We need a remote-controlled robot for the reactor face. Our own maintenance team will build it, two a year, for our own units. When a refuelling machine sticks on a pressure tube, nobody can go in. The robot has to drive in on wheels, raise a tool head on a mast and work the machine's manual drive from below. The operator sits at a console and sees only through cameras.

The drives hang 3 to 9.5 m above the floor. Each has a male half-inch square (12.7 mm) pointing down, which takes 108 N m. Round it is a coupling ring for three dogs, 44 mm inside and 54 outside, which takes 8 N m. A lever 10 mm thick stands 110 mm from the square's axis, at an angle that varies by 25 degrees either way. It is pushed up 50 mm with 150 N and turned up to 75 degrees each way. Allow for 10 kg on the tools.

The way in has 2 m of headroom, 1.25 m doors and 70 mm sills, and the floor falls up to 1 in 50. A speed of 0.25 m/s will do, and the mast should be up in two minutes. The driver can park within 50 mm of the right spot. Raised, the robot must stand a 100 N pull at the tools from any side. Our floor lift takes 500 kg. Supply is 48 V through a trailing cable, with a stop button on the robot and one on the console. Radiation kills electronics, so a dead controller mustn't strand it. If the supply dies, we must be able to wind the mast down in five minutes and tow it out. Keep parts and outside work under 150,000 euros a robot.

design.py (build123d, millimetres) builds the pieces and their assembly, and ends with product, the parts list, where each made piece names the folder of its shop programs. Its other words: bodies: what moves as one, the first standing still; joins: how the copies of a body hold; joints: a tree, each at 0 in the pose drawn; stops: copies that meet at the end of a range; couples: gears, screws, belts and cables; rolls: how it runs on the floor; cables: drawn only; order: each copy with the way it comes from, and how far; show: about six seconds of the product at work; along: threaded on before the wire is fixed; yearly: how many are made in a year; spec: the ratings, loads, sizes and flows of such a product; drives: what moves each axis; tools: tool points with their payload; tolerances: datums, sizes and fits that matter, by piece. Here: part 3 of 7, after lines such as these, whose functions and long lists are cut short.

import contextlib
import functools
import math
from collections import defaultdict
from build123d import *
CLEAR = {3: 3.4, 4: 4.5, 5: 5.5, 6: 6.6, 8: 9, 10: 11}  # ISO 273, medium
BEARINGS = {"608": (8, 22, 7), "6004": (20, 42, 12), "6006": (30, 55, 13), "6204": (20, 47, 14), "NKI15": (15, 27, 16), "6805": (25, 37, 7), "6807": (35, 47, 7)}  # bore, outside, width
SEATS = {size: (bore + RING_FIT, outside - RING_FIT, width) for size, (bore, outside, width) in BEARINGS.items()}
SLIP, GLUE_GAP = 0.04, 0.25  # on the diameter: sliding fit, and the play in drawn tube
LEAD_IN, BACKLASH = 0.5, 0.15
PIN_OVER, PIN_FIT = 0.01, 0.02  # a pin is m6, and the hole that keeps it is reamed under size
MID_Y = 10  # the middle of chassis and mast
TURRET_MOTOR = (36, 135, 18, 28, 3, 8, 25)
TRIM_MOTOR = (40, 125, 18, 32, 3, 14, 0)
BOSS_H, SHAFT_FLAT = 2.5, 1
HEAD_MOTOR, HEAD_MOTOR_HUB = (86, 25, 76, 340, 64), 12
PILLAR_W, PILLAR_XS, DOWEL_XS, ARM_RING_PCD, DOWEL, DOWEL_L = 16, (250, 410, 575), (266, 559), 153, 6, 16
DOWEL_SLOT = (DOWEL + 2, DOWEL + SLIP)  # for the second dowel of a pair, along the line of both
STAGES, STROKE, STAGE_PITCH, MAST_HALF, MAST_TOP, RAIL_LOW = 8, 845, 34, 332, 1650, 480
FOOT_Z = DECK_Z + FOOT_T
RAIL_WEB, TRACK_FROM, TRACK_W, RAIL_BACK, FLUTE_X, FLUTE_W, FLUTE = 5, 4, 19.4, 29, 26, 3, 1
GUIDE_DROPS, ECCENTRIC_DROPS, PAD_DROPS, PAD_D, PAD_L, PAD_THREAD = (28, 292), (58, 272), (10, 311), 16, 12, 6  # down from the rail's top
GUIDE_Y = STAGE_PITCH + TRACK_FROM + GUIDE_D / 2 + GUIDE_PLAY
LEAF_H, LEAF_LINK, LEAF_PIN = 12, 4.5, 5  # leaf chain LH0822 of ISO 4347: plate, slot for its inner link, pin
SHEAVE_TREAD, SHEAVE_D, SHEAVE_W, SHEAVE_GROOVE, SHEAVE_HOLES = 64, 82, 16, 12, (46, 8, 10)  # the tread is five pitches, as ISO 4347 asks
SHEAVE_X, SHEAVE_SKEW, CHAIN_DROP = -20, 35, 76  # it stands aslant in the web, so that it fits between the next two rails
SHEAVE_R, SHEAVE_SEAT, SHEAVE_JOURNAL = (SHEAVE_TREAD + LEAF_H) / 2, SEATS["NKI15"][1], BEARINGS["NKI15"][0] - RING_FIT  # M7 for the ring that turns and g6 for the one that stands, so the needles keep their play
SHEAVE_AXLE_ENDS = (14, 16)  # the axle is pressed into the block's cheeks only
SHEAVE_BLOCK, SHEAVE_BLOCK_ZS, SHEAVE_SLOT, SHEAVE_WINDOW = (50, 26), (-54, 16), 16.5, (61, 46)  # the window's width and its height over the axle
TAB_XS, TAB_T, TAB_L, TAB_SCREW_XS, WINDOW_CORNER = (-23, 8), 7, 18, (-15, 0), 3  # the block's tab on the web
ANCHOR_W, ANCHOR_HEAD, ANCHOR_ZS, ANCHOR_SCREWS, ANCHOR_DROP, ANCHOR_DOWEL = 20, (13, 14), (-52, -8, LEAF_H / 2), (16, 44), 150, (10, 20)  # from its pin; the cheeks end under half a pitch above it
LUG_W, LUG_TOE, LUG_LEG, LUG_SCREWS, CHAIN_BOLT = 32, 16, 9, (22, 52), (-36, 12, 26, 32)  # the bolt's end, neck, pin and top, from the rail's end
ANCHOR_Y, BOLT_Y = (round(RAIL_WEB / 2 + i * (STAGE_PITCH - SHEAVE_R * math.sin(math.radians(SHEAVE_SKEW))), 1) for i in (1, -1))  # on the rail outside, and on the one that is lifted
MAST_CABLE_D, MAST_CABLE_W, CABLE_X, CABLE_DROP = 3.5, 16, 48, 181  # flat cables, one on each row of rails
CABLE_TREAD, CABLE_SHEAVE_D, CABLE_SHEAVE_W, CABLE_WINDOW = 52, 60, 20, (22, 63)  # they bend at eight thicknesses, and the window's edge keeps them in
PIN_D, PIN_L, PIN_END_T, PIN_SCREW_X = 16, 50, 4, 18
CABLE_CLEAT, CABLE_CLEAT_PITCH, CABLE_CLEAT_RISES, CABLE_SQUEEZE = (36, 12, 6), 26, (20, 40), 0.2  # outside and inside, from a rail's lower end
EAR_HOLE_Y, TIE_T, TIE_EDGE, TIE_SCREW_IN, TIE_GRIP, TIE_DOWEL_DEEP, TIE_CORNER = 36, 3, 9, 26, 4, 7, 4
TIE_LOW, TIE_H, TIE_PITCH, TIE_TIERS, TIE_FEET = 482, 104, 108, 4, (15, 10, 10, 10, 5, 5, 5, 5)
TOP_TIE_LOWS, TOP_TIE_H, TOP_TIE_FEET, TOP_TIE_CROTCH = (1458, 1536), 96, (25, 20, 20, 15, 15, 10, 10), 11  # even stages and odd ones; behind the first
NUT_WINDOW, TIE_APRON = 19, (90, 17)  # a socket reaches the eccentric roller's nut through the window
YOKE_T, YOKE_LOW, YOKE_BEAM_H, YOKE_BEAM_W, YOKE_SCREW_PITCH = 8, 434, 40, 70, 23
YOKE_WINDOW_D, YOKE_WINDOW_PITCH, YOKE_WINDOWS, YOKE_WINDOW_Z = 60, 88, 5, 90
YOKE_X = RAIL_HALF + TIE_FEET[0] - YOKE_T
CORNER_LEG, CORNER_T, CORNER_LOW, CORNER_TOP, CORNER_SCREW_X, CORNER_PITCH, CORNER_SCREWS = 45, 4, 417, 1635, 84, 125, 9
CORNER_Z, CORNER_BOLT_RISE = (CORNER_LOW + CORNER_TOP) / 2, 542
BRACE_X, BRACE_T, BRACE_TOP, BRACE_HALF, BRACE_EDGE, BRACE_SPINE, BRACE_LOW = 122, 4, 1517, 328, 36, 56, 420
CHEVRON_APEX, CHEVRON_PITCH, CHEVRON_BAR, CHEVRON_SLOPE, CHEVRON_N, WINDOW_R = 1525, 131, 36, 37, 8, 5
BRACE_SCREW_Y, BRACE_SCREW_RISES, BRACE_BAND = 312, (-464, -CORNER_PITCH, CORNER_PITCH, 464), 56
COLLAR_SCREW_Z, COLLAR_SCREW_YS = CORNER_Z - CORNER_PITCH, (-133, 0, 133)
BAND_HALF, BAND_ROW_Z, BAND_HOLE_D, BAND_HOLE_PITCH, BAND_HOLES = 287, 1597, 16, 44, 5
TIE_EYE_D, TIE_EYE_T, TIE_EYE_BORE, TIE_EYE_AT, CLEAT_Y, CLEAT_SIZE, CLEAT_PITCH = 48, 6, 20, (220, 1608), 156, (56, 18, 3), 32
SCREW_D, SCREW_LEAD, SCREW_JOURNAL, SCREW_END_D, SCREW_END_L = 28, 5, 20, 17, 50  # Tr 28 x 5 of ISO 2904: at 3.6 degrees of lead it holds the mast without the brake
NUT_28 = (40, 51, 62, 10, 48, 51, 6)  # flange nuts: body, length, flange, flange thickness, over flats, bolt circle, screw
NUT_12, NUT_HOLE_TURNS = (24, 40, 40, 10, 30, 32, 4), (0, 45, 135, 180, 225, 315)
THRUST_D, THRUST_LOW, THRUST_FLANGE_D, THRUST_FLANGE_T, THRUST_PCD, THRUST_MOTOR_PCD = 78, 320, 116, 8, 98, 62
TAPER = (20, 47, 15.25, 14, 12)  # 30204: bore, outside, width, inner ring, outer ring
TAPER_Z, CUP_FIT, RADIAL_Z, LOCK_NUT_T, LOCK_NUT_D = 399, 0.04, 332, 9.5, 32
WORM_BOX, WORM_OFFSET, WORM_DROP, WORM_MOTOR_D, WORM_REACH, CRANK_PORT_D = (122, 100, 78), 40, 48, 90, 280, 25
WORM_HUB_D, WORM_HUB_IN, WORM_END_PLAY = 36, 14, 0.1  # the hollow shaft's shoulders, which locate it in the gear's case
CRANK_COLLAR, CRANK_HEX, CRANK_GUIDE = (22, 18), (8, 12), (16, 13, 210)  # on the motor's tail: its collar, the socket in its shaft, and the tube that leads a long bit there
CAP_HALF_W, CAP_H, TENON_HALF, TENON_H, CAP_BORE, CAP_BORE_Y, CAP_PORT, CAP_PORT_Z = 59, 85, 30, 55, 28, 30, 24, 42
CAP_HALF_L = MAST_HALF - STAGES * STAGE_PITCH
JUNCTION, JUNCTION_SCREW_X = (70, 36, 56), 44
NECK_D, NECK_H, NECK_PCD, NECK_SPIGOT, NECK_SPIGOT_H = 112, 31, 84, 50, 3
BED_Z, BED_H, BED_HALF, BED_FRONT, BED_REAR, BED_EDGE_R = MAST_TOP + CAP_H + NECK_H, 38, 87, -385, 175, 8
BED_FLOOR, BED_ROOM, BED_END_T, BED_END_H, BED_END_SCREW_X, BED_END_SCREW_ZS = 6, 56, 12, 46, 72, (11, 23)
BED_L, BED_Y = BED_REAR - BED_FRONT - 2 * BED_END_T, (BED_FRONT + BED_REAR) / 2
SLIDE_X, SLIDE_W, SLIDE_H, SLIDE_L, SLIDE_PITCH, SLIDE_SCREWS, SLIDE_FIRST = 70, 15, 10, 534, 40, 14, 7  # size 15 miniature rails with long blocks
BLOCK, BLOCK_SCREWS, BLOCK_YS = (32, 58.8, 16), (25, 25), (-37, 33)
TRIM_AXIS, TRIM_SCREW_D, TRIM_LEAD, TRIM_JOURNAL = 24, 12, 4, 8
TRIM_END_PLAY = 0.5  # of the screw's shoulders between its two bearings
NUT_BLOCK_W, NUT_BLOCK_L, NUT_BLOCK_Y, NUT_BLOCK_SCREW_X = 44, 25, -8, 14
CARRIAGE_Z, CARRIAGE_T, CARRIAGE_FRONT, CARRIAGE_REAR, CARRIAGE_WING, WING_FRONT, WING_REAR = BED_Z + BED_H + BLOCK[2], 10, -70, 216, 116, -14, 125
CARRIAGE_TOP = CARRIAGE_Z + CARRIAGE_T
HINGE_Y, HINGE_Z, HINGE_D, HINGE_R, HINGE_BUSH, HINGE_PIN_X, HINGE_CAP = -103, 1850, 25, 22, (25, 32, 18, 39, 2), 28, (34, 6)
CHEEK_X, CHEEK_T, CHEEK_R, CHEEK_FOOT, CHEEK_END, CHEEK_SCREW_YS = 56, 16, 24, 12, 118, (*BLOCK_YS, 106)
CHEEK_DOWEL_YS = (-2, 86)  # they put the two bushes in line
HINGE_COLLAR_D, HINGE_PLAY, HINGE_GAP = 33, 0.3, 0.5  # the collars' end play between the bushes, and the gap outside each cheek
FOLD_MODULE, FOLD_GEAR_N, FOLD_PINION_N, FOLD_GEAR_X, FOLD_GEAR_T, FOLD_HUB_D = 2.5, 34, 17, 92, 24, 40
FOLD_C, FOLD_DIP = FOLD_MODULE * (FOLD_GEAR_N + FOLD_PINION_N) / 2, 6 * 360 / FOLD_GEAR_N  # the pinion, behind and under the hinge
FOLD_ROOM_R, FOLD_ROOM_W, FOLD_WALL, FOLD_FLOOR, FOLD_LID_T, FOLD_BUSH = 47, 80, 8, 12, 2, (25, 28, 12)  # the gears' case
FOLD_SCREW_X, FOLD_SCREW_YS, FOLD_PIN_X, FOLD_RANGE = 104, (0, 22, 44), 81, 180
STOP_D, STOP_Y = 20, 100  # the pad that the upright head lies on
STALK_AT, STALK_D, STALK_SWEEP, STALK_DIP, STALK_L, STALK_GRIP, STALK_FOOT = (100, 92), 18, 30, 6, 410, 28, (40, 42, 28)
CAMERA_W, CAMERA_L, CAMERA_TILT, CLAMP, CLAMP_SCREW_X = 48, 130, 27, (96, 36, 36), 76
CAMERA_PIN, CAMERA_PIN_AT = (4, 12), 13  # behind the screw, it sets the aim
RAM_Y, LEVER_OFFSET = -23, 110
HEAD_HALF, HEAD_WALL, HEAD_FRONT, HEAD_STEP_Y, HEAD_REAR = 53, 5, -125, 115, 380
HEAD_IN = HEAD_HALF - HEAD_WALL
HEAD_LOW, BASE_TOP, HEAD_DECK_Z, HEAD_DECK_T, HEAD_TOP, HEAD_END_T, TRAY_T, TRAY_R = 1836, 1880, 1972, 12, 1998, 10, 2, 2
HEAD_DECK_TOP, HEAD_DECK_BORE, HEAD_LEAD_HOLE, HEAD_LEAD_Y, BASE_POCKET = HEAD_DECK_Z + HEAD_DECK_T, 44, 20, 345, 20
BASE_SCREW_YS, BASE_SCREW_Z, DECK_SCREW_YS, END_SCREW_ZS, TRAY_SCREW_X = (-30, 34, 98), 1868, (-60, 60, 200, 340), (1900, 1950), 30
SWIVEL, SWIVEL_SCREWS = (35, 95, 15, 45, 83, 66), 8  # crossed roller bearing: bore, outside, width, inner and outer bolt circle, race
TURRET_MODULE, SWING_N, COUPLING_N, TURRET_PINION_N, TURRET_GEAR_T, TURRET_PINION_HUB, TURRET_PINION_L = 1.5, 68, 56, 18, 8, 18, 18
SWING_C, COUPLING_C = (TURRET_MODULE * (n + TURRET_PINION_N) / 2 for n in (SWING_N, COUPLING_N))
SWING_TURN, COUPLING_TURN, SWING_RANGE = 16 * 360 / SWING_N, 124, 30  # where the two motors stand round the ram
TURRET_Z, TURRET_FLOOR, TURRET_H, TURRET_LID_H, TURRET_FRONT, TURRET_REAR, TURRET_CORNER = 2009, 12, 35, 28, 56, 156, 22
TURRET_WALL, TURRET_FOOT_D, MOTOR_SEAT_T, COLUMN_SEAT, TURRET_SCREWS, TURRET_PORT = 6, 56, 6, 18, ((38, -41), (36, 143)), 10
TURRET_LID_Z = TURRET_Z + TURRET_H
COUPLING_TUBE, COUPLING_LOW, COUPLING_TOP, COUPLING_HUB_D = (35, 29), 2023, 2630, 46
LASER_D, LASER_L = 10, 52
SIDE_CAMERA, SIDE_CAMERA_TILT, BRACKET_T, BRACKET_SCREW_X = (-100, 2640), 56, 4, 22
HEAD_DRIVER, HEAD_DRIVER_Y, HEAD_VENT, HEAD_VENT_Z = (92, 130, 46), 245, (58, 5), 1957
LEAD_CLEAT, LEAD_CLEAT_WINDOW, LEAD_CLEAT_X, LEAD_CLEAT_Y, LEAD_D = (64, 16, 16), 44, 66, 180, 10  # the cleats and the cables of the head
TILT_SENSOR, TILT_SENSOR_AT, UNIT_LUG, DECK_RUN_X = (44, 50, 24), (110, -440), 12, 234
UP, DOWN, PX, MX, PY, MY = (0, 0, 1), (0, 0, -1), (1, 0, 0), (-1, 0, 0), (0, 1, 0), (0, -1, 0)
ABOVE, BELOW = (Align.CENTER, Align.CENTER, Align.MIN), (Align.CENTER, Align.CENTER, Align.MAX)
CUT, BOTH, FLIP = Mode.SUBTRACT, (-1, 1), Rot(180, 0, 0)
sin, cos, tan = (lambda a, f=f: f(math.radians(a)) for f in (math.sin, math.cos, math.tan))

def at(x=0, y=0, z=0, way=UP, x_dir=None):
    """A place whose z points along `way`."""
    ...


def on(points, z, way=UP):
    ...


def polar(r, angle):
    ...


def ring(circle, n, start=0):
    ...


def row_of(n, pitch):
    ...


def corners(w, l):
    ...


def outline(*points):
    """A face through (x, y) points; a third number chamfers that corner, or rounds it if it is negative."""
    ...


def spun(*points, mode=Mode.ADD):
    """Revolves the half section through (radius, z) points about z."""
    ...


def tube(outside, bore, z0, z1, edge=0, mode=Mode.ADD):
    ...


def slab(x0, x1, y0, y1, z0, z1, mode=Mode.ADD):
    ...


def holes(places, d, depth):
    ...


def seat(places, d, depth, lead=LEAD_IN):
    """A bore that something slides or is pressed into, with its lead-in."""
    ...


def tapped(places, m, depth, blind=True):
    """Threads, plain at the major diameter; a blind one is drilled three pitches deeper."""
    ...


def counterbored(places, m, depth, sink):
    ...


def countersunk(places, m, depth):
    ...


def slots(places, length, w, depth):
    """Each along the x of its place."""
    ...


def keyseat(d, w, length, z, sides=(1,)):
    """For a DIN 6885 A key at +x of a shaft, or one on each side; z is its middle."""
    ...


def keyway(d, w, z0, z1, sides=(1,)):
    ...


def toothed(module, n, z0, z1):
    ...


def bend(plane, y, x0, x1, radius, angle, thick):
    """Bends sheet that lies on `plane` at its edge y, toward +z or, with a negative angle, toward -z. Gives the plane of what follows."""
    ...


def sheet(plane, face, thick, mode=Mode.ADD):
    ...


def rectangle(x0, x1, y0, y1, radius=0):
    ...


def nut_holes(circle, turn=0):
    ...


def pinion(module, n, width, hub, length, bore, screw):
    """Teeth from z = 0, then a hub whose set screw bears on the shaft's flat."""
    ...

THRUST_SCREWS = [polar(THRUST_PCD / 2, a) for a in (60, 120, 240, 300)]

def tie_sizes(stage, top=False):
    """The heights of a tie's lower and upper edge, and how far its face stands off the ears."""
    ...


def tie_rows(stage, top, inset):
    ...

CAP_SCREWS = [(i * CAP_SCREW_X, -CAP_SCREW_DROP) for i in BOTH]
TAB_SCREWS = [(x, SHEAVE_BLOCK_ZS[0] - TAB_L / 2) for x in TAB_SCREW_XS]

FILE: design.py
def make_sheave_block():
    """A fork about the axle, which lies on y. It stands on the floor of the web's window, and its tab is screwed to the web's outer face."""
    (length, width), (low, high) = SHEAVE_BLOCK, SHEAVE_BLOCK_ZS
    web = Plane((0, 0, 0)).rotated((0, 0, -SHEAVE_SKEW))
    with BuildPart() as block:
        slab(-length / 2, length / 2, -width / 2, width / 2, low, high)
        slab(-length, length, -SHEAVE_SLOT / 2, SHEAVE_SLOT / 2, -SHEAVE_D / 2 - 1, high, CUT)
        sheet(web.offset(low - TAB_L), rectangle(*TAB_XS, -RAIL_WEB / 2 - TAB_T, -RAIL_WEB / 2), TAB_L)
        countersunk([web.location * at(x, -RAIL_WEB / 2 - TAB_T, z, MY) for x, z in TAB_SCREWS], 5, TAB_T)
        holes([at(way=PY)], SHEAVE_AXLE_ENDS[0], width / 2)
        seat([at(0, width / 2, 0, PY)], SHEAVE_AXLE_ENDS[1], width / 2)
    return block.part


def make_sheave_axle():
    """Stepped: its small end passes through the bearing, and its journal stops on the far cheek."""
    (tail, head), r, end, cheek = ((d + PIN_OVER + PIN_FIT) / 2 for d in SHEAVE_AXLE_ENDS), SHEAVE_JOURNAL / 2, SHEAVE_BLOCK[1] / 2, SHEAVE_SLOT / 2
    with BuildPart() as axle_pin:
        spun((0, -end), (tail, -end, LEAD_IN), (tail, -cheek), (r, -cheek, 0.2), (r, cheek), (head, cheek, 0.2), (head, end, LEAD_IN), (0, end))
    return axle_pin.part


def make_sheave_pin():
    """For a cable sheave. Both ends are milled to tongues, which lie on the web's outer face, toward +x."""
    with BuildPart() as pin:
        Cylinder(PIN_D / 2, PIN_L)
        for i in BOTH:
            for x0, x1 in ((-PIN_D, RAIL_WEB / 2), (RAIL_WEB / 2 + PIN_END_T, PIN_D)):
                slab(x0, x1, -PIN_D, PIN_D, i * (CABLE_WINDOW[0] / 2 - 0.2), i * PIN_L, CUT)
        holes([at(PIN_D / 2, 0, i * PIN_SCREW_X, PX) for i in BOTH], CLEAR[4], PIN_D)
    return pin.part


def make_cable_cleat():
    """Squeezes a flat cable against the web, on z = 0."""
    w, l, h = CABLE_CLEAT
    with BuildPart() as cleat:
        Box(w, l, h, align=ABOVE)
        Box(MAST_CABLE_W + 1, l, MAST_CABLE_D - CABLE_SQUEEZE, align=ABOVE, mode=CUT)
        holes(on([(i * CABLE_CLEAT_PITCH / 2, 0) for i in BOTH], h), CLEAR[4], h)
    return cleat.part


def make_chain_anchor():
    """Lies on the web's inner face; its head is turned to the sheave's slant, and a dowel takes the pull into the rail. z = 0 is the chain's pin."""
    (low, neck, top), (length, width), skew = ANCHOR_ZS, ANCHOR_HEAD, Pos(0, ANCHOR_Y, 0) * Rot(0, 0, SHEAVE_SKEW)
    with BuildPart() as anchor:
        slab(-ANCHOR_W / 2, ANCHOR_W / 2, RAIL_WEB, RAIL_WEB + ANCHOR_W, low, neck)
        with Locations(skew * Pos(0, 0, neck)):
            Box(length, width, top - neck, align=ABOVE)
            Box(length, LEAF_LINK, top - neck, align=ABOVE, mode=CUT)
        holes([skew * at(0, width / 2, 0, PY)], LEAF_PIN - PIN_FIT, width)
        holes([at(0, RAIL_WEB, -sum(ANCHOR_SCREWS) / 2, MY)], ANCHOR_DOWEL[0] - PIN_FIT, ANCHOR_W)
        tapped([at(0, RAIL_WEB, -s, MY) for s in ANCHOR_SCREWS], 6, ANCHOR_W, False)
    return anchor.part


def make_anchor_lug():
    """The rail's lower end stands on its toe, which hangs on the chain's bolt. Its x is the rail's y, its y the height."""
    nose, back, top = BOLT_Y - 9, RAIL_WEB + LUG_LEG, LUG_SCREWS[-1] + 10
    with BuildPart() as lug:
        extrude(outline((nose, -LUG_TOE), (back, -LUG_TOE), (back, top), (RAIL_WEB, top), (RAIL_WEB, 0), (nose, 0)), LUG_W, UP)
        holes([at(BOLT_Y, 0, LUG_W / 2, PY)], CLEAR[8], LUG_TOE)
        tapped([at(back, z, LUG_W / 2, PX) for z in LUG_SCREWS], 6, LUG_LEG, False)
    return lug.part


def make_chain_bolt():
    """Its two nuts set the chain's length, so that front and rear chain share the load."""
    end, neck, pin, top = CHAIN_BOLT
    with BuildPart() as bolt:
        spun((0, end), (4, end, 0.6), (4, neck), (0, neck))
        slab(-LEAF_H / 2, LEAF_H / 2, -LEAF_H / 2, LEAF_H / 2, neck, top)
        slab(-LEAF_LINK / 2, LEAF_LINK / 2, -LEAF_H, LEAF_H, pin - LEAF_H / 2 - 1, top, CUT)
        with Locations(at(0, 0, pin, PX)):
            Cylinder(LEAF_PIN / 2, LEAF_H + 2)
    return bolt.part


def ear_y(stage):
    return MAST_HALF - stage * STAGE_PITCH - EAR_HOLE_Y


def tie_name(stage, top):
    return f"Top tie {stage}" if top else f"Tie {stage}" if stage > 1 else "Yoke plate"


def tie_holes(stage, top, inset):
    return [(i * ear_y(stage), z) for i in BOTH for z in tie_rows(stage, top, inset)]


def tie(stage, top, plan):
    """A web on two feet, which lie on the ears at z = 0; its y is the height. In each foot two screws clamp, and two dowels, as far apart as they go, take the moment."""
    foot, web, ear = tie_sizes(stage, top)[2], TIE_T if top or stage > 1 else YOKE_T, ear_y(stage)
    extrude(plan, foot, UP)
    for x0, x1 in ((-MAST_HALF, -ear - TIE_EDGE), (TIE_EDGE - ear, ear - TIE_EDGE), (ear + TIE_EDGE, MAST_HALF)):
        slab(x0, x1, 0, MAST_TOP, 0, foot - web, CUT)
    seat(on(tie_holes(stage, top, TIE_EDGE), foot), DOWEL, foot)
    if foot > min(TIE_FEET):
        counterbored(on(tie_holes(stage, top, TIE_SCREW_IN), foot), 6, foot, foot - TIE_GRIP)
    else:
        countersunk(on(tie_holes(stage, top, TIE_SCREW_IN), foot), 6, foot)


def make_tie(stage):
    end = ear_y(stage) + TIE_EDGE
    with BuildPart() as part:
        tie(stage, False, rectangle(-end, end, *tie_sizes(stage)[:2], TIE_CORNER))
    return part.part


YOKE_BEAM_HOLES = [(k * YOKE_SCREW_PITCH, YOKE_BEAM_H / 2) for k in (-1, 0, 1)]


def make_yoke_plate():
    """The first stage's lower tie, which also carries it on the lift nut's beam."""
    end, (low, high, foot) = ear_y(1) + TIE_EDGE, tie_sizes(1)
    half = [(60, YOKE_LOW, -20), (end, low, -TIE_CORNER), (end, high, -TIE_CORNER)]
    with BuildPart() as plate:
        tie(1, False, outline(*half, *[(-x, y, r) for x, y, r in half[::-1]]))
        countersunk(on([(x, YOKE_LOW + z) for x, z in YOKE_BEAM_HOLES], foot), 8, foot)
        holes(on([(x, YOKE_LOW + YOKE_WINDOW_Z) for x in row_of(YOKE_WINDOWS, YOKE_WINDOW_PITCH)], foot), YOKE_WINDOW_D, foot)
    return plate.part


def make_yoke_beam():
    with BuildPart() as beam:
        Box(2 * YOKE_X, YOKE_BEAM_W, YOKE_BEAM_H, align=ABOVE)
        seat([at(way=DOWN)], NUT_28[0], YOKE_BEAM_H)
        tapped(on(nut_holes(NUT_28[5], 90), 0, DOWN), 6, 13)
        tapped([at(i * YOKE_X, y, z, (i, 0, 0)) for i in BOTH for y, z in YOKE_BEAM_HOLES], 8, 15)
    return beam.part


TIE_EYES, TIE_CLEATS = [(i * TIE_EYE_AT[0], TIE_EYE_AT[1]) for i in BOTH], [(i * CLEAT_Y, BAND_ROW_Z) for i in BOTH]
BAND_SCREWS = TIE_EYES + [(x + i * CLEAT_PITCH / 2, z) for x, z in TIE_CLEATS for i in BOTH]


def make_top_tie(stage):
    """An even stage's is a fork, in which the next stage's stands while the mast is down."""
    end, (low, high, foot) = BAND_HALF if stage == 1 else ear_y(stage) + TIE_EDGE, tie_sizes(stage, True)
    half = [(end, low, -TIE_CORNER), (end, high, -TIE_CORNER)]
    if stage % 2 == 0:
        half += [(end - 2 * TIE_EDGE, high, -TIE_CORNER), (end - 2 * TIE_EDGE, BRACE_TOP, -TOP_TIE_CROTCH)]
    elif stage == STAGES - 1:
        half.insert(0, (TIE_APRON[0] / 2, low - TIE_APRON[1], -TIE_CORNER))
    with BuildPart() as part:
        tie(stage, True, outline(*half, *[(-x, y, r) for x, y, r in half[::-1]]))
        if stage % 2:
            holes(on([(i * (ear_y(stage) + EAR_HOLE_Y - GUIDE_Y), MAST_TOP - ECCENTRIC_DROPS[0]) for i in BOTH], foot), NUT_WINDOW, foot)
        if stage == 1:
            tapped(on(BAND_SCREWS, foot), 4, TIE_T, False)
            holes(on([(x, BAND_ROW_Z) for x in row_of(BAND_HOLES, BAND_HOLE_PITCH)], foot), BAND_HOLE_D, TIE_T)
    return part.part


def make_tie_boss():
    with BuildPart() as boss:
        spun((CLEAR[4] / 2, 0), (TIE_EYE_D / 2, 0), (TIE_EYE_D / 2, TIE_EYE_T, 1), (TIE_EYE_BORE / 2, TIE_EYE_T), (TIE_EYE_BORE / 2, CLEAT_SIZE[2]), (CLEAR[4] / 2, CLEAT_SIZE[2]))
    return boss.part


def make_tie_cleat():
    length, width, thick = CLEAT_SIZE
    with BuildPart() as cleat:
        extrude(rectangle(-length / 2, length / 2, -width / 2, width / 2, 6), thick, UP)
        holes(on([(i * CLEAT_PITCH / 2, 0) for i in BOTH], thick), CLEAR[4], thick)
    return cleat.part


CORNER_RISES = [CORNER_PITCH * (k - CORNER_SCREWS // 2) for k in range(CORNER_SCREWS)]
CORNER_Y = MAST_HALF + CORNER_T


def make_corner_angle():
    """Its heel stands on z; the leg along x lies on the fixed rail, the leg along y takes the brace."""
    half = (CORNER_TOP - CORNER_LOW) / 2
    with BuildPart() as angle:
        extrude(outline((0, 0), (CORNER_LEG, 0), (CORNER_LEG, CORNER_T), (CORNER_T, CORNER_T), (CORNER_T, CORNER_LEG), (0, CORNER_LEG)), half, UP, both=True)
        holes([at(BRACE_X - CORNER_SCREW_X, 0, z, MY) for z in CORNER_RISES], CLEAR[4], CORNER_T)
        holes([at(BRACE_X - CORNER_SCREW_X, 0, i * CORNER_BOLT_RISE, MY) for i in BOTH], CLEAR[6], CORNER_T)
        tapped([at(0, CORNER_Y - BRACE_SCREW_Y, z, MX) for z in BRACE_SCREW_RISES], 4, CORNER_T, False)
    return angle.part

def make_brace_plate():
    """A frame with a spine and chevrons; its y is the height."""
    inner, outer, half_bar = BRACE_SPINE / 2, BRACE_HALF - BRACE_EDGE, CHEVRON_BAR / 2 / cos(CHEVRON_SLOPE)
    bar = lambda k, x: CHEVRON_APEX - k * CHEVRON_PITCH - x * tan(CHEVRON_SLOPE)
    with BuildSketch() as windows:
        for k in range(CHEVRON_N + 1):
            add(outline((inner, bar(k - 1, inner) - half_bar), (outer, bar(k - 1, outer) - half_bar), (outer, bar(k, outer) + half_bar), (inner, bar(k, inner) + half_bar)))
        add(rectangle(0, BRACE_HALF, BRACE_LOW + BRACE_EDGE, BRACE_TOP - BRACE_BAND), mode=Mode.INTERSECT)
        fillet(windows.vertices(), WINDOW_R)
        mirror(about=Plane.YZ)
    with BuildPart() as plate:
        extrude(rectangle(-BRACE_HALF, BRACE_HALF, BRACE_LOW, BRACE_TOP, 4), BRACE_T, UP)
        extrude(windows.sketch, BRACE_T, UP, mode=CUT)
        holes(on([(i * BRACE_SCREW_Y, CORNER_Z + z) for i in BOTH for z in BRACE_SCREW_RISES], BRACE_T), CLEAR[4], BRACE_T)
        tapped(on([(y, COLLAR_SCREW_Z) for y in COLLAR_SCREW_YS], BRACE_T), 4, BRACE_T, False)
    return plate.part


THRUST_TOP, SCREW_SHOULDER = FOOT_Z + THRUST_FLANGE_T, TAPER_Z + TAPER[2]
SCREW_TOP = YOKE_LOW + NUT_28[1] - NUT_28[3] + STROKE
SCREW_KEY = (30, THRUST_LOW - SCREW_END_L / 2 - 2)


def make_thrust_housing():
    """The lift screw stands on a taper roller bearing at its top and is steadied by a ball bearing below; z is the height."""
    radial, cup, width, r = SEATS["6004"][1], TAPER[1] - CUP_FIT, BEARINGS["6004"][2], (THRUST_D - SLIP) / 2  # both outer rings are pressed in
    with BuildPart() as housing:
        spun((radial / 2, THRUST_LOW, LEAD_IN), (r, THRUST_LOW, LEAD_IN), (r, FOOT_Z), (THRUST_FLANGE_D / 2, FOOT_Z, LEAD_IN), (THRUST_FLANGE_D / 2, THRUST_TOP, LEAD_IN), (cup / 2, THRUST_TOP, LEAD_IN),
             (cup / 2, TAPER_Z), (radial / 2 - 2, TAPER_Z), (radial / 2 - 2, RADIAL_Z + width), (radial / 2, RADIAL_Z + width))
        holes(on(THRUST_SCREWS, THRUST_TOP), CLEAR[6], THRUST_FLANGE_T)
        tapped(on(ring(THRUST_MOTOR_PCD, 4, 45), THRUST_LOW, DOWN), 6, 14)
    return housing.part


def make_taper_ring(inner):
    bore, outside, width, cone, cup = TAPER
    with BuildPart() as part:
        if inner:
            spun((bore / 2, width - cone), (17, width - cone), (20.4, cup), (15, width), (bore / 2, width))
        else:
            spun((17, 0), (outside / 2, 0), (outside / 2, cup), (20.5, cup), (17.1, width - cone))
    return part.part


def make_lift_screw():
    """Rolled, with its ends machined to order; z is the height."""
    r, low, top = SCREW_JOURNAL / 2, THRUST_LOW - SCREW_END_L, SCREW_TOP
    with BuildPart() as screw:
        spun((0, low), (SCREW_END_D / 2, low, LEAD_IN), (SCREW_END_D / 2, THRUST_LOW + 1), (r, THRUST_LOW + 1, LEAD_IN), (r, SCREW_SHOULDER), (SCREW_D / 2, SCREW_SHOULDER), (SCREW_D / 2, top, 1), (0, top))
        keyseat(SCREW_END_D, 5, *SCREW_KEY)
        tapped([at(z=top)], 8, 17)
    return screw.part


def make_lock_nut():
    """KMK 4, M20 x 1, with its locking insert."""
    with BuildPart() as nut:
        spun((SCREW_JOURNAL / 2, 0), (LOCK_NUT_D / 2, 0), (LOCK_NUT_D / 2, LOCK_NUT_T, 2.5), (SCREW_JOURNAL / 2, LOCK_NUT_T))
        with PolarLocations(LOCK_NUT_D / 2, 4):
            Box(4, 4, 2 * LOCK_NUT_T, mode=CUT)
    return nut.part


MOTOR_TAIL = at(WORM_OFFSET, WORM_REACH, -WORM_DROP, PY)


def make_crank_guide():
    with BuildPart() as guide:
        tube(*CRANK_GUIDE[:2], 0, CRANK_GUIDE[2])
    return guide.part


def make_lift_motor():
    """Worm gear, motor, brake and encoder, with a hexagon socket for a crank or a cordless drill in its tail; its flange lies on z = 0."""
    w, l, h = WORM_BOX
    with BuildPart() as case:
        Box(w, l, h, align=BELOW)
        fillet(case.edges().filter_by(Axis.Z), 8)
        with Locations(at(WORM_OFFSET, l / 2, -WORM_DROP, PY)):
            Cylinder(WORM_MOTOR_D / 2, WORM_REACH - l / 2, align=ABOVE)
        with Locations(MOTOR_TAIL):
            Cylinder(CRANK_COLLAR[0] / 2, CRANK_COLLAR[1], align=ABOVE)
            Cylinder((CRANK_GUIDE[0] + GLUE_GAP) / 2, CRANK_COLLAR[1], align=ABOVE, mode=CUT)
        with BuildSketch(Plane(MOTOR_TAIL)):
            RegularPolygon(CRANK_HEX[0] / 2, 6, major_radius=False)
        extrude(amount=-CRANK_HEX[1], mode=CUT)
        holes([at()], SCREW_END_D + 13.2, h)
        tube(WORM_HUB_D + 1, 0, WORM_HUB_IN - h - WORM_END_PLAY, WORM_END_PLAY - WORM_HUB_IN, mode=CUT)
        counterbored(on(ring(THRUST_MOTOR_PCD, 4, 45), -h, DOWN), 6, h, 10)
    return case.part


def make_lift_motor_output():
    # a plain hollow shaft: the screw's keyed end slides in it, so that the taper bearing alone carries the mast
    with BuildPart() as part:
        tube(SCREW_END_D + 13, SCREW_END_D, 0.5 - WORM_BOX[2], -0.5)
        tube(WORM_HUB_D, SCREW_END_D, WORM_HUB_IN - WORM_BOX[2], -WORM_HUB_IN)
        keyway(SCREW_END_D, 5, -WORM_BOX[2], 0)
    return part.part


# ================================================================ erector
def make_mast_cap():
    """Its tenon stands between the two innermost rails; the mast's cables come up its bore and leave at the rear."""
    tenon = CAP_HALF_L - RAIL_WEB
    with BuildPart() as cap:
        extrude(rectangle(-CAP_HALF_W, CAP_HALF_W, -CAP_HALF_L, CAP_HALF_L, 6), CAP_H, UP)
        slab(-TENON_HALF, TENON_HALF, -tenon, tenon, -TENON_H, 0)
        seat([at(z=CAP_H)], NECK_SPIGOT, NECK_SPIGOT_H + 1)
        holes([at(0, CAP_BORE_Y, -TENON_H, DOWN)], CAP_BORE, TENON_H + CAP_PORT_Z + CAP_PORT / 2 + 3)
        holes([at(0, CAP_HALF_L, CAP_PORT_Z, PY)], CAP_PORT, CAP_HALF_L - CAP_BORE_Y)
        holes([at(0, -12, -TENON_H, DOWN)], 40, TENON_H + CAP_H - 15)
        tapped(on(ring(NECK_PCD, 4, 45), CAP_H), 8, 16)
        tapped([at(x, j * tenon, z, (0, j, 0)) for x, z in CAP_SCREWS for j in BOTH], 8, 18)
        tapped([at(i * JUNCTION_SCREW_X, CAP_HALF_L, CAP_PORT_Z, PY) for i in BOTH], 5, 10)
    return cap.part


def make_junction_box():
    """Its back lies on z = 0, open toward the mast's cables."""
    w, h, l = JUNCTION
    with BuildPart() as box:
        extrude(rectangle(-w / 2, w / 2, -l / 2, l / 2, 5), h, UP)
        extrude(rectangle(-JUNCTION_SCREW_X - 7, JUNCTION_SCREW_X + 7, -8, 8, 3), 3, UP)
        extrude(rectangle(3 - w / 2, w / 2 - 3, 3 - l / 2, l / 2 - 3, 2), h - 10, UP, mode=CUT)
        holes(on([(i * JUNCTION_SCREW_X, 0) for i in BOTH], 3), CLEAR[5], 3)
    return box.part


def make_neck():
    r = (NECK_SPIGOT - SLIP) / 2
    with BuildPart() as neck:
        spun((r - 5, -NECK_SPIGOT_H), (r, -NECK_SPIGOT_H, LEAD_IN), (r, 0), (NECK_D / 2, 0, 1), (NECK_D / 2, NECK_H, 1), (r, NECK_H), (r, NECK_H + NECK_SPIGOT_H, LEAD_IN), (r - 5, NECK_H + NECK_SPIGOT_H))
        holes(on(ring(NECK_PCD, 4, 45), NECK_H), CLEAR[8], NECK_H)
    return neck.part


SLIDE_HOLES = [SLIDE_FIRST - SLIDE_L / 2 + SLIDE_PITCH * k for k in range(SLIDE_SCREWS)]
BED_END_SCREWS = [(i * BED_END_SCREW_X, z) for i in BOTH for z in BED_END_SCREW_ZS]


def make_bed():
    with BuildPart() as bed:
        Box(2 * BED_HALF, BED_L, BED_H, align=ABOVE)
        fillet(bed.edges().filter_by(Axis.Y).group_by(Axis.Z)[0], BED_EDGE_R)
        slab(-BED_ROOM, BED_ROOM, -BED_L, BED_L, BED_FLOOR, BED_H, CUT)
        seat([at(0, MID_Y - BED_Y, 0, DOWN)], NECK_SPIGOT, BED_FLOOR)
        holes(on([(x, MID_Y - BED_Y + y) for x, y in ring(NECK_PCD, 4, 45)], BED_FLOOR), CLEAR[8], BED_FLOOR)
        tapped(on([(i * SLIDE_X, y) for i in BOTH for y in SLIDE_HOLES], BED_H), 3, 8)
        tapped([at(x, j * BED_L / 2, z, (0, j, 0)) for x, z in BED_END_SCREWS for j in BOTH], 6, 12)
    return bed.part


def bed_end():
    """Closes the bed, stops the carriage and carries a bearing of the trim screw; z points off the bed."""
    _, outside, width = SEATS["608"]
    extrude(outline((-BED_HALF, 0, -BED_EDGE_R), (BED_HALF, 0, -BED_EDGE_R), (BED_HALF, BED_END_H, -BED_EDGE_R), (-BED_HALF, BED_END_H, -BED_EDGE_R)), BED_END_T, UP)
    seat([at(0, TRIM_AXIS, 0, DOWN)], outside, width)
    counterbored(on(BED_END_SCREWS, BED_END_T), 6, BED_END_T, 6)


def make_front_bed_end():
    with BuildPart() as end:
        bed_end()
        holes([at(0, TRIM_AXIS, 0, DOWN)], TRIM_MOTOR[2], BEARINGS["608"][2] + 1)
    return end.part


def make_rear_bed_end():
    with BuildPart() as end:
        bed_end()
        holes([at(0, TRIM_AXIS, BED_END_T)], TRIM_MOTOR[2] + 0.1, BED_END_T)
        counterbored(on([(x, TRIM_AXIS + y) for x, y in ring(TRIM_MOTOR[3], 4, 45)], 0, DOWN), 3, BED_END_T, 3)
    return end.part


def make_slide_rail():
    with BuildPart() as part:
        Box(SLIDE_W, SLIDE_L, SLIDE_H, align=ABOVE)
        for i in BOTH:
            slab(i * (SLIDE_W / 2 - 1), i * SLIDE_W, -SLIDE_L, SLIDE_L, 6, 8, CUT)
        counterbored(on([(0, y) for y in SLIDE_HOLES], SLIDE_H), 3, SLIDE_H, 4.5)
    return part.part


def make_slide_block():
    with BuildPart() as block:
        slab(-BLOCK[0] / 2, BLOCK[0] / 2, -BLOCK[1] / 2, BLOCK[1] / 2, 4, BLOCK[2])
        Box(SLIDE_W + 0.1, BLOCK[1], SLIDE_H + 0.05, align=ABOVE, mode=CUT)
        for i in BOTH:
            slab(i * (SLIDE_W / 2 - 0.95), i * (SLIDE_W / 2 + 1), -BLOCK[1] / 2, BLOCK[1] / 2, 6.05, 7.95)
        holes(on(corners(*BLOCK_SCREWS), BLOCK[2]), 3, 4)
    return block.part


def make_trim_screw():
    """z points to the motor."""
    r, half, end = TRIM_JOURNAL / 2, BED_L / 2, BED_L / 2 + BED_END_T + 13.5
    front = TRIM_END_PLAY - half
    with BuildPart() as screw:
        spun((0, front - 7), (r, front - 7, LEAD_IN), (r, front), (TRIM_SCREW_D / 2, front), (TRIM_SCREW_D / 2, half), (r, half), (r, end, LEAD_IN), (0, end))
        slab(r - SHAFT_FLAT, 2 * r, -r, r, half + 8, end, CUT)
    return screw.part


def make_nut_block():
    """z is the trim screw's axis."""
    top = CARRIAGE_Z - BED_Z - TRIM_AXIS
    with BuildPart() as block:
        slab(-NUT_BLOCK_W / 2, NUT_BLOCK_W / 2, BED_FLOOR + 2 - TRIM_AXIS, top, 0, NUT_BLOCK_L)
        seat([at(way=DOWN)], NUT_12[0], NUT_BLOCK_L)
        tapped(on(nut_holes(NUT_12[5]), 0, DOWN), 4, 8)
        tapped([at(i * NUT_BLOCK_SCREW_X, top, NUT_BLOCK_L / 2, PY) for i in BOTH], 5, 9)
    return block.part


BLOCK_HOLES = [(i * SLIDE_X + x, y + dy) for i in BOTH for y in BLOCK_YS for x, dy in corners(*BLOCK_SCREWS)]
CHEEK_HOLES = [(i * (CHEEK_X + CHEEK_T / 2), y) for i in BOTH for y in CHEEK_SCREW_YS]
CHEEK_DOWELS = [(i * (CHEEK_X + CHEEK_T / 2), y) for i in BOTH for y in CHEEK_DOWEL_YS]
STALK_FOOT_SCREWS = [(0, i * (STALK_FOOT[1] / 2 - 6)) for i in BOTH]
CARRIAGE_CLEATS = [Pos(i * LEAD_CLEAT_X, LEAD_CLEAT_Y, CARRIAGE_T) * Rot(0, 0, 90) for i in BOTH]
LEAD_CLEAT_SCREWS = [(i * (LEAD_CLEAT[0] + LEAD_CLEAT_WINDOW) / 4, 0) for i in BOTH]


def stalk_foot_place(side):
    """On the carriage, with x along the stalk."""
    return Pos(side * STALK_AT[0], STALK_AT[1], 0) * Rot(0, 0, 90 - side * (90 + STALK_SWEEP))


def make_carriage():
    half = [(BED_HALF, CARRIAGE_FRONT, -3), (BED_HALF, WING_FRONT, -6), (CARRIAGE_WING, WING_FRONT, -3), (CARRIAGE_WING, WING_REAR, -6), (BED_HALF - 8, WING_REAR, -10), (BED_HALF - 8, CARRIAGE_REAR, -6)]
    with BuildPart() as plate:
        extrude(outline(*half, *[(-x, y, r) for x, y, r in half[::-1]]), CARRIAGE_T, UP)
        counterbored(on(BLOCK_HOLES, CARRIAGE_T), 3, CARRIAGE_T, 3.5)
        counterbored(on([(i * NUT_BLOCK_SCREW_X, NUT_BLOCK_Y) for i in BOTH], CARRIAGE_T), 5, CARRIAGE_T, 5)
        tapped(on(CHEEK_HOLES, CARRIAGE_T), 6, CARRIAGE_T, False)
        seat(on(CHEEK_DOWELS, CARRIAGE_T), DOWEL - PIN_FIT, CARRIAGE_T)
        tapped([Pos(0, 0, CARRIAGE_T) * stalk_foot_place(i) * Pos(*p) for i in BOTH for p in STALK_FOOT_SCREWS] + [at(0, STOP_Y, CARRIAGE_T)], 5, CARRIAGE_T, False)
        holes(on([(FOLD_SCREW_X, y) for y in FOLD_SCREW_YS], CARRIAGE_T), CLEAR[6], CARRIAGE_T)
        tapped([cleat * Pos(*p) for cleat in CARRIAGE_CLEATS for p in LEAD_CLEAT_SCREWS], 4, CARRIAGE_T, False)
        sheet(Plane.XY, rectangle(-44, 44, WING_REAR, CARRIAGE_REAR - 14, 10), CARRIAGE_T, CUT)
    return plate.part


def make_cheek():
    """Its x is the robot's y, from the hinge, and its y the height."""
    floor, end = CARRIAGE_TOP - HINGE_Z, CHEEK_END - HINGE_Y
    with BuildPart() as cheek:
        with BuildSketch():
            add(outline((0, floor), (end, floor), (end, floor + CHEEK_FOOT, -2), (-HINGE_Y, floor + CHEEK_FOOT, -20), polar(CHEEK_R, 72)))
            Circle(CHEEK_R)
            fillet(vertices().sort_by_distance((math.sqrt(CHEEK_R ** 2 - floor ** 2), floor, 0))[0], 6)
        extrude(amount=CHEEK_T)
        seat([at(z=CHEEK_T), at(way=DOWN)], HINGE_BUSH[1], CHEEK_T)
        seat([at(CHEEK_DOWEL_YS[0] - HINGE_Y, floor, CHEEK_T / 2, MY)], DOWEL, DOWEL_L / 2 + 1)
        slots([Pos(CHEEK_DOWEL_YS[1] - HINGE_Y, floor, CHEEK_T / 2) * Rot(90, 0, 0)], *DOWEL_SLOT, DOWEL_L / 2 + 1)
        counterbored([at(y - HINGE_Y, CHEEK_R, CHEEK_T / 2, PY) for y in CHEEK_SCREW_YS[:1]], 6, CHEEK_R - floor, CHEEK_R - floor - CHEEK_FOOT)
        holes([at(y - HINGE_Y, floor + CHEEK_FOOT, CHEEK_T / 2, PY) for y in CHEEK_SCREW_YS[1:]], CLEAR[6], CHEEK_FOOT)
    return cheek.part


FOLD_HUB_X = CHEEK_X + CHEEK_T + HINGE_GAP
FOLD_CASE_X, FOLD_FLOOR_X = FOLD_GEAR_X - 1, FOLD_GEAR_X + FOLD_GEAR_T + 1
FOLD_MOTOR_X = FOLD_FLOOR_X + FOLD_FLOOR
FOLD_PINION_AT = (HINGE_Y + FOLD_C * math.cos(math.radians(FOLD_DIP)), HINGE_Z - FOLD_C * math.sin(math.radians(FOLD_DIP)))


def make_hinge_shaft():
    """z is the robot's x; the pins stand along x."""
    with BuildPart() as shaft:
        tube(HINGE_D - SLIP, 0, -FOLD_HUB_X, FOLD_MOTOR_X, LEAD_IN)
        holes([at(HINGE_D / 2, 0, z, PX) for z in (-HINGE_PIN_X, HINGE_PIN_X, FOLD_PIN_X)], 8 - PIN_FIT, HINGE_D)
        tapped([at(z=-FOLD_HUB_X, way=DOWN)], 6, 12)
    return shaft.part


def make_hinge_collar():
    """Stands on the head base's milled face and runs on the bush's flange, so that the painted side plate touches nothing."""
    with BuildPart() as collar:
        tube(HINGE_COLLAR_D, HINGE_D + 0.1, 0, CHEEK_X - HINGE_BUSH[4] - HEAD_IN - HINGE_PLAY / 2, LEAD_IN)
    return collar.part


def make_hinge_cap():
    with BuildPart() as cap:
        tube(HINGE_CAP[0], 0, 0, HINGE_CAP[1], 1)
        countersunk([at(z=HINGE_CAP[1])], 6, HINGE_CAP[1])
    return cap.part


def make_fold_gear(grinding_stock=0):
    with BuildPart() as gear:
        toothed(FOLD_MODULE, FOLD_GEAR_N, FOLD_GEAR_X, FOLD_GEAR_X + FOLD_GEAR_T)
        tube(FOLD_HUB_D, 0, FOLD_HUB_X, FOLD_GEAR_X)
        seat([at(z=FOLD_HUB_X, way=DOWN)], HINGE_D - grinding_stock, FOLD_GEAR_X, 1 + grinding_stock / 2)
        holes([at(FOLD_HUB_D / 2, 0, FOLD_PIN_X, PX)], 8, FOLD_HUB_D)
    return gear.part


FOLD_KEY, FOLD_JOURNAL = (50, FOLD_MOTOR_X + HEAD_MOTOR[0] / 2), (FOLD_MOTOR_X + 0.5, FOLD_MOTOR_X + HEAD_MOTOR[0] + HEAD_MOTOR_HUB)


def make_fold_pinion(grinding_stock=0):
    """Cut on its shaft, which goes through the gearmotor."""
    with BuildPart() as part:
        toothed(FOLD_MODULE, FOLD_PINION_N, FOLD_GEAR_X, FOLD_GEAR_X + FOLD_GEAR_T)
        r, (shoulder, end) = (HEAD_MOTOR[1] - SLIP + grinding_stock) / 2, FOLD_JOURNAL
        spun((0, FOLD_GEAR_X + FOLD_GEAR_T), (15, FOLD_GEAR_X + FOLD_GEAR_T), (15, shoulder), (r, shoulder), (r, end, LEAD_IN + grinding_stock / 2), (0, end))
        keyseat(HEAD_MOTOR[1], 8, *FOLD_KEY)
    return part.part


FOLD_MOTOR_SCREWS = [(FOLD_PINION_AT[0] + u, FOLD_PINION_AT[1] + v) for u, v in corners(HEAD_MOTOR[4], HEAD_MOTOR[4])]
FOLD_LID_SCREWS = ([(HINGE_Y + u, HINGE_Z + v) for u, v in (polar(FOLD_ROOM_R + FOLD_WALL / 2, a) for a in (60, 180))]
                   + [(FOLD_PINION_AT[0] + u, FOLD_PINION_AT[1] + v) for u, v in (polar((FOLD_ROOM_W + FOLD_WALL) / 2, a) for a in (270, 0))])


def fold_plan(wall, *more):
    """Round the fold gear and the gearmotor's screws; its x is the robot's y, its y the height."""
    with BuildSketch() as plan:
        with Locations((HINGE_Y, HINGE_Z)):
            Circle(FOLD_ROOM_R + wall)
        with Locations(FOLD_PINION_AT):
            RectangleRounded(FOLD_ROOM_W + 2 * wall, FOLD_ROOM_W + 2 * wall, 8)
        for face in more:
            add(face)
        if wall:
            fillet([v for v in plan.vertices() if sum(plan.face().is_inside(Vector(v) + Vector(polar(1, a))) for a in range(5, 360, 10)) > 20], 9)
    return plan.sketch


def make_fold_case():
    """Rides on the hinge shaft and carries the gearmotor, so that the teeth's force stays in it; its tail takes the torque to the carriage."""
    (y, z), rear = FOLD_PINION_AT, FOLD_SCREW_YS[-1] + 12
    thick, depth = FOLD_MOTOR_X - FOLD_CASE_X, FOLD_FLOOR_X - FOLD_CASE_X
    with BuildPart() as case:
        extrude(fold_plan(FOLD_WALL, outline((y, z - 30), (rear, CARRIAGE_Z - 16, -5), (rear, CARRIAGE_Z, -2), (y, CARRIAGE_Z))), thick, UP)
        extrude(fold_plan(0), depth, UP, mode=CUT)
        seat([at(HINGE_Y, HINGE_Z, depth, DOWN)], FOLD_BUSH[1], FOLD_FLOOR)
        holes([at(y, z, thick)], 36, FOLD_FLOOR)
        countersunk(on(FOLD_MOTOR_SCREWS, depth, DOWN), 6, FOLD_FLOOR)
        tapped(on(FOLD_LID_SCREWS, 0, DOWN), 3, 8)
        tapped([at(u, CARRIAGE_Z, FOLD_SCREW_X - FOLD_CASE_X, PY) for u in FOLD_SCREW_YS], 6, 12)
    return case.part


def make_fold_lid():
    with BuildPart() as lid:
        extrude(fold_plan(FOLD_WALL), FOLD_LID_T, UP)
        holes([at(HINGE_Y, HINGE_Z, FOLD_LID_T)], FOLD_HUB_D + 2, FOLD_LID_T)
        countersunk(on(FOLD_LID_SCREWS, 0, DOWN), 3, FOLD_LID_T)
    return lid.part


def make_stop_pad():
    with BuildPart() as pad:
        tube(STOP_D, 0, 0, HEAD_LOW - CARRIAGE_TOP, LEAD_IN)
        countersunk([at(z=HEAD_LOW - CARRIAGE_TOP)], 5, HEAD_LOW - CARRIAGE_TOP)
    return pad.part


STALK_ROOT = at(STALK_FOOT[0] / 2, 0, STALK_FOOT[2] / 2 - 1, (cos(STALK_DIP), 0, -sin(STALK_DIP)))  # the mouth of the foot's bore


def make_stalk_foot():
    with BuildPart() as foot:
        Box(*STALK_FOOT, align=ABOVE)
        holes([STALK_ROOT * Pos(0, 0, 3)], STALK_D + GLUE_GAP, STALK_GRIP + 3)
        counterbored(on(STALK_FOOT_SCREWS, STALK_FOOT[2]), 5, STALK_FOOT[2], 5)
    return foot.part


def make_stalk():
    with BuildPart() as stalk:
        tube(STALK_D, STALK_D - 6, 0, STALK_L)
    return stalk.part


CLAMP_MOUTH = at(0, 0, 0, (-cos(STALK_SWEEP), sin(STALK_SWEEP), 0), UP)
CAMERA_PIN_HOLE = at(0, CAMERA_W / 2, -CAMERA_PIN_AT, PY)


def camera_on_clamp(side):
    return Pos(CLAMP_SCREW_X, CLAMP[1] / 2 - 6 + CAMERA_W / 2, 0) * Rot(0, 90 - side * (90 + CAMERA_TILT - STALK_DIP), 0) * Rot(0, 0, 180)


def make_camera_clamp():
    """Takes the stalk on its slanted end; the camera lies on its side at +y."""
    length, width, height = CLAMP
    back = -width / 2 - 6
    with BuildPart() as clamp:
        extrude(outline((back * tan(STALK_SWEEP), back), (length, back, -4), (length, width + back, -4), ((width + back) * tan(STALK_SWEEP), width + back)), height / 2, UP, both=True)
        holes([CLAMP_MOUTH], STALK_D + GLUE_GAP, STALK_GRIP - 6)
        counterbored([at(CLAMP_SCREW_X, back, 0, MY)], 6, width, 13)
        holes([camera_on_clamp(side) * CAMERA_PIN_HOLE * FLIP for side in BOTH], CAMERA_PIN[0] - PIN_FIT, CAMERA_PIN[1] / 2 + 1)
    return clamp.part


CAMERA_THREADS = [at(0, CAMERA_W / 2, 0, PY), at(0, 0, -CAMERA_L / 2, DOWN)]


def make_camera():
    """Looks along z; tapped at its back, and at its side beside a hole for a pin."""
    with BuildPart() as camera:
        Box(CAMERA_W, CAMERA_W, CAMERA_L)
        fillet(camera.edges().filter_by(Axis.Z), 4)
        holes([at(z=CAMERA_L / 2)], CAMERA_W - 12, 6)
        with Locations((0, 0, CAMERA_L / 2 - 6)):
            Cone(12, 9, 3, align=ABOVE)
        holes(CAMERA_THREADS, 6, 11)
        seat([CAMERA_PIN_HOLE], CAMERA_PIN[0], CAMERA_PIN[1] - BRACKET_T + 1)
    return camera.part


def make_lead_cleat():
    """A bridge over cables that run along y."""
    w, l, h = LEAD_CLEAT
    with BuildPart() as cleat:
        Box(w, l, h, align=ABOVE)
        Box(LEAD_CLEAT_WINDOW, l, LEAD_D + 0.4, align=ABOVE, mode=CUT)
        holes(on(LEAD_CLEAT_SCREWS, h), CLEAR[4], h)
    return cleat.part


# ================================================================ tool head
HEAD_SCREWS = [(y, BASE_SCREW_Z) for y in BASE_SCREW_YS] + [(y, HEAD_DECK_Z + HEAD_DECK_T / 2) for y in DECK_SCREW_YS] + [(HEAD_FRONT + HEAD_END_T / 2, z) for z in END_SCREW_ZS]
HEAD_CLEAT_AT = (HEAD_FRONT + 40, 1930)
TRAY_SCREWS = [at(i * TRAY_SCREW_X, y, z, PY) for i in BOTH for y, z in ((HEAD_STEP_Y, BASE_SCREW_Z - 4), (HEAD_REAR - TRAY_T, HEAD_DECK_Z + HEAD_DECK_T / 2))]


def make_head_side():
    """Its x is the robot's y, its y the height."""
    low, tray = HINGE_Z - HINGE_R, BASE_TOP - TRAY_T
    with BuildPart() as side:
        extrude(outline((HEAD_FRONT, low, -3), (HINGE_Y + HINGE_R, low, -2), (HINGE_Y + HINGE_R, HEAD_LOW), (HEAD_STEP_Y + 6, HEAD_LOW, -3), (HEAD_STEP_Y + 48, tray, -20), (HEAD_REAR, tray, -3),
                        (HEAD_REAR, HEAD_DECK_TOP, -3), (HEAD_STEP_Y + 14, HEAD_DECK_TOP, -3), (HEAD_STEP_Y, HEAD_TOP, -3), (HEAD_FRONT, HEAD_TOP, -3)), HEAD_WALL, UP)
        holes([at(HINGE_Y, HINGE_Z, HEAD_WALL)], HINGE_COLLAR_D + 0.4, HEAD_WALL)
        holes(on(HEAD_SCREWS, HEAD_WALL), CLEAR[5], HEAD_WALL)
        tapped(on([(HEAD_CLEAT_AT[0] + u, HEAD_CLEAT_AT[1]) for u, _ in LEAD_CLEAT_SCREWS], HEAD_WALL), 4, HEAD_WALL, False)
    return side.part


def head_threads(points):
    tapped([at(i * HEAD_IN, y, z, (i, 0, 0)) for i in BOTH for y, z in points], 5, 12)


RAM_MOTOR_SCREWS = [(x, RAM_Y + y) for x, y in corners(HEAD_MOTOR[4], HEAD_MOTOR[4])]
LASER_LEAD_AT = (0, 70)


def make_head_base():
    """Pinned to the hinge shaft; the ram's gearmotor stands on it."""
    roof = HEAD_LOW + BASE_POCKET
    with BuildPart() as base:
        slab(-HEAD_IN, HEAD_IN, HEAD_FRONT, HEAD_STEP_Y, HEAD_LOW, BASE_TOP)
        slab(-HEAD_IN, HEAD_IN, HEAD_FRONT, HINGE_Y + HINGE_R, HINGE_Z - HINGE_R, HEAD_LOW)
        sheet(Plane.XY.offset(HEAD_LOW), rectangle(6 - HEAD_IN, HEAD_IN - 6, HINGE_Y + 34, STOP_Y - STOP_D, 10), BASE_POCKET, CUT)
        seat([at(-HEAD_IN, HINGE_Y, HINGE_Z, MX)], HINGE_D, 2 * HEAD_IN, 1)
        seat([at(i * HINGE_PIN_X, HEAD_FRONT, HINGE_Z, MY) for i in BOTH], 8, 60)  # open into the pocket, so that the pins can be driven out
        holes(on(RAM_MOTOR_SCREWS, BASE_TOP), CLEAR[6], BASE_TOP - roof)
        holes(on([(0, RAM_Y)], BASE_TOP), LASER_D + 0.1, BASE_TOP - roof)
        holes([at(HEAD_IN - 12, LASER_LEAD_AT[1], BASE_TOP)], 8, BASE_TOP - roof)
        head_threads(HEAD_SCREWS[:len(BASE_SCREW_YS)])
        tapped(TRAY_SCREWS[::2], 5, 10)
    return base.part


def make_head_front():
    with BuildPart() as plate:
        slab(-HEAD_IN, HEAD_IN, HEAD_FRONT, HEAD_FRONT + HEAD_END_T, BASE_TOP, HEAD_TOP)
        head_threads(HEAD_SCREWS[-len(END_SCREW_ZS):])
        with BuildSketch(Plane.XZ.offset(-HEAD_FRONT)):
            with Locations((0, HEAD_VENT_Z)):
                SlotOverall(*HEAD_VENT)
        extrude(amount=-HEAD_END_T, mode=CUT)
    return plate.part


def swivel_holes(circle):
    return ring(circle, SWIVEL_SCREWS, 180 / SWIVEL_SCREWS)


def unit_screws(size):
    return [(0, i * (size[1] + UNIT_LUG) / 2) for i in BOTH]


def make_head_deck():
    with BuildPart() as deck:
        slab(-HEAD_IN, HEAD_IN, HEAD_FRONT + HEAD_END_T, HEAD_REAR - TRAY_T, HEAD_DECK_Z, HEAD_DECK_TOP)
        sheet(Plane.XY.offset(HEAD_DECK_Z), rectangle(18 - HEAD_IN, HEAD_IN - 18, RAM_Y + 60, HEAD_DRIVER_Y - 90, 10), HEAD_DECK_T - 3, CUT)
        holes([at(0, RAM_Y, HEAD_DECK_TOP)], SWIVEL[5] + 2, 1)
        holes([at(0, RAM_Y, HEAD_DECK_TOP)], HEAD_DECK_BORE, HEAD_DECK_T)
        seat([at(0, HEAD_LEAD_Y, HEAD_DECK_TOP)], HEAD_LEAD_HOLE, HEAD_DECK_T)
        tapped(on([(x, RAM_Y + y) for x, y in swivel_holes(SWIVEL[4])] + [(x, HEAD_DRIVER_Y + y) for x, y in unit_screws(HEAD_DRIVER)], HEAD_DECK_TOP), 4, HEAD_DECK_T, False)
        head_threads(HEAD_SCREWS[len(BASE_SCREW_YS):-len(END_SCREW_ZS)])
        tapped(TRAY_SCREWS[1::2], 5, 10)
    return deck.part


def make_head_tray():
    """Closes the motor's room below and behind."""
    w, r, floor = HEAD_IN - 0.3, TRAY_R + TRAY_T, Plane.XY.offset(BASE_TOP - TRAY_T)
    with BuildPart() as tray:
        sheet(floor, rectangle(-w, w, HEAD_STEP_Y + r, HEAD_REAR - r), TRAY_T)
        sheet(bend(floor, HEAD_REAR - r, -w, w, TRAY_R, 90, TRAY_T), rectangle(-w, w, 0, HEAD_DECK_TOP - BASE_TOP - TRAY_R), TRAY_T)
        sheet(bend(floor.rotated((0, 0, 180)), -HEAD_STEP_Y - r, -w, w, TRAY_R, -90, TRAY_T), rectangle(-w, w, 0, 22), TRAY_T)
        holes([p * Pos(0, 0, TRAY_T) for p in TRAY_SCREWS], CLEAR[5], TRAY_T)
    return tray.part


def make_swivel_ring(inner):
    bore, outside, width, inner_circle, outer_circle, race = SWIVEL
    with BuildPart() as part:
        if inner:
            spun((bore / 2, 0), (race / 2 - 2.1, 0), (race / 2 - 0.1, width / 2), (race / 2 - 2.1, width), (bore / 2, width))
            holes(on(swivel_holes(inner_circle), width), 4, width)
        else:
            spun((race / 2 - 2, 0), (outside / 2, 0), (outside / 2, width), (race / 2 - 2, width), (race / 2, width / 2))
            holes(on(swivel_holes(outer_circle), width), CLEAR[4], width)
    return part.part


def make_swing_gear():
    """Stands still on the bearing's outer ring; the turret's pinion walks round it."""
    with BuildPart() as gear:
        toothed(TURRET_MODULE, SWING_N, 0, TURRET_GEAR_T)
        Hole(SWIVEL[5] / 2 + 1)
        counterbored(on(swivel_holes(SWIVEL[4]), TURRET_GEAR_T), 4, TURRET_GEAR_T, 4)
    return gear.part


def make_turret_pinion():
    with BuildPart() as part:
        pinion(TURRET_MODULE, TURRET_PINION_N, TURRET_GEAR_T, TURRET_PINION_HUB, TURRET_PINION_L, TURRET_MOTOR[5], 5)
    return part.part

def make_coupling_gear():
    length = TURRET_LID_Z - COUPLING_LOW
    with BuildPart() as gear:
        tube(COUPLING_TUBE[0] + 3.5, 0, 0, length)
        pinion(TURRET_MODULE, COUPLING_N, TURRET_GEAR_T, COUPLING_HUB_D, length - 1, COUPLING_TUBE[0], 5)
    return gear.part


# the turret's pieces stand about the ram; z is the height
SWING_AT, COUPLING_AT, LEVER_AT = polar(SWING_C, SWING_TURN), polar(COUPLING_C, COUPLING_TURN), (0, LEVER_OFFSET)
TURRET_HOLES = [(i * x, y) for i in BOTH for x, y in TURRET_SCREWS]
SWIVEL_TOP = HEAD_DECK_TOP + SWIVEL[2]


def turret_plan():
    return rectangle(-HEAD_HALF, HEAD_HALF, -TURRET_FRONT, TURRET_REAR, TURRET_CORNER)


def motor_seat(centre, z, top):
    """A well from `top` for a turret gearmotor, whose flange lies on the floor above z and is screwed from below."""
    x, y = centre
    holes([at(x, y, top)], TURRET_MOTOR[0] + 1, top - z - MOTOR_SEAT_T)
    holes([at(x, y, top)], TURRET_MOTOR[2] + 0.1, top - z)
    counterbored(on([(x + u, y + v) for u, v in ring(TURRET_MOTOR[3], 4, 45)], z, DOWN), 3, MOTOR_SEAT_T, 3)
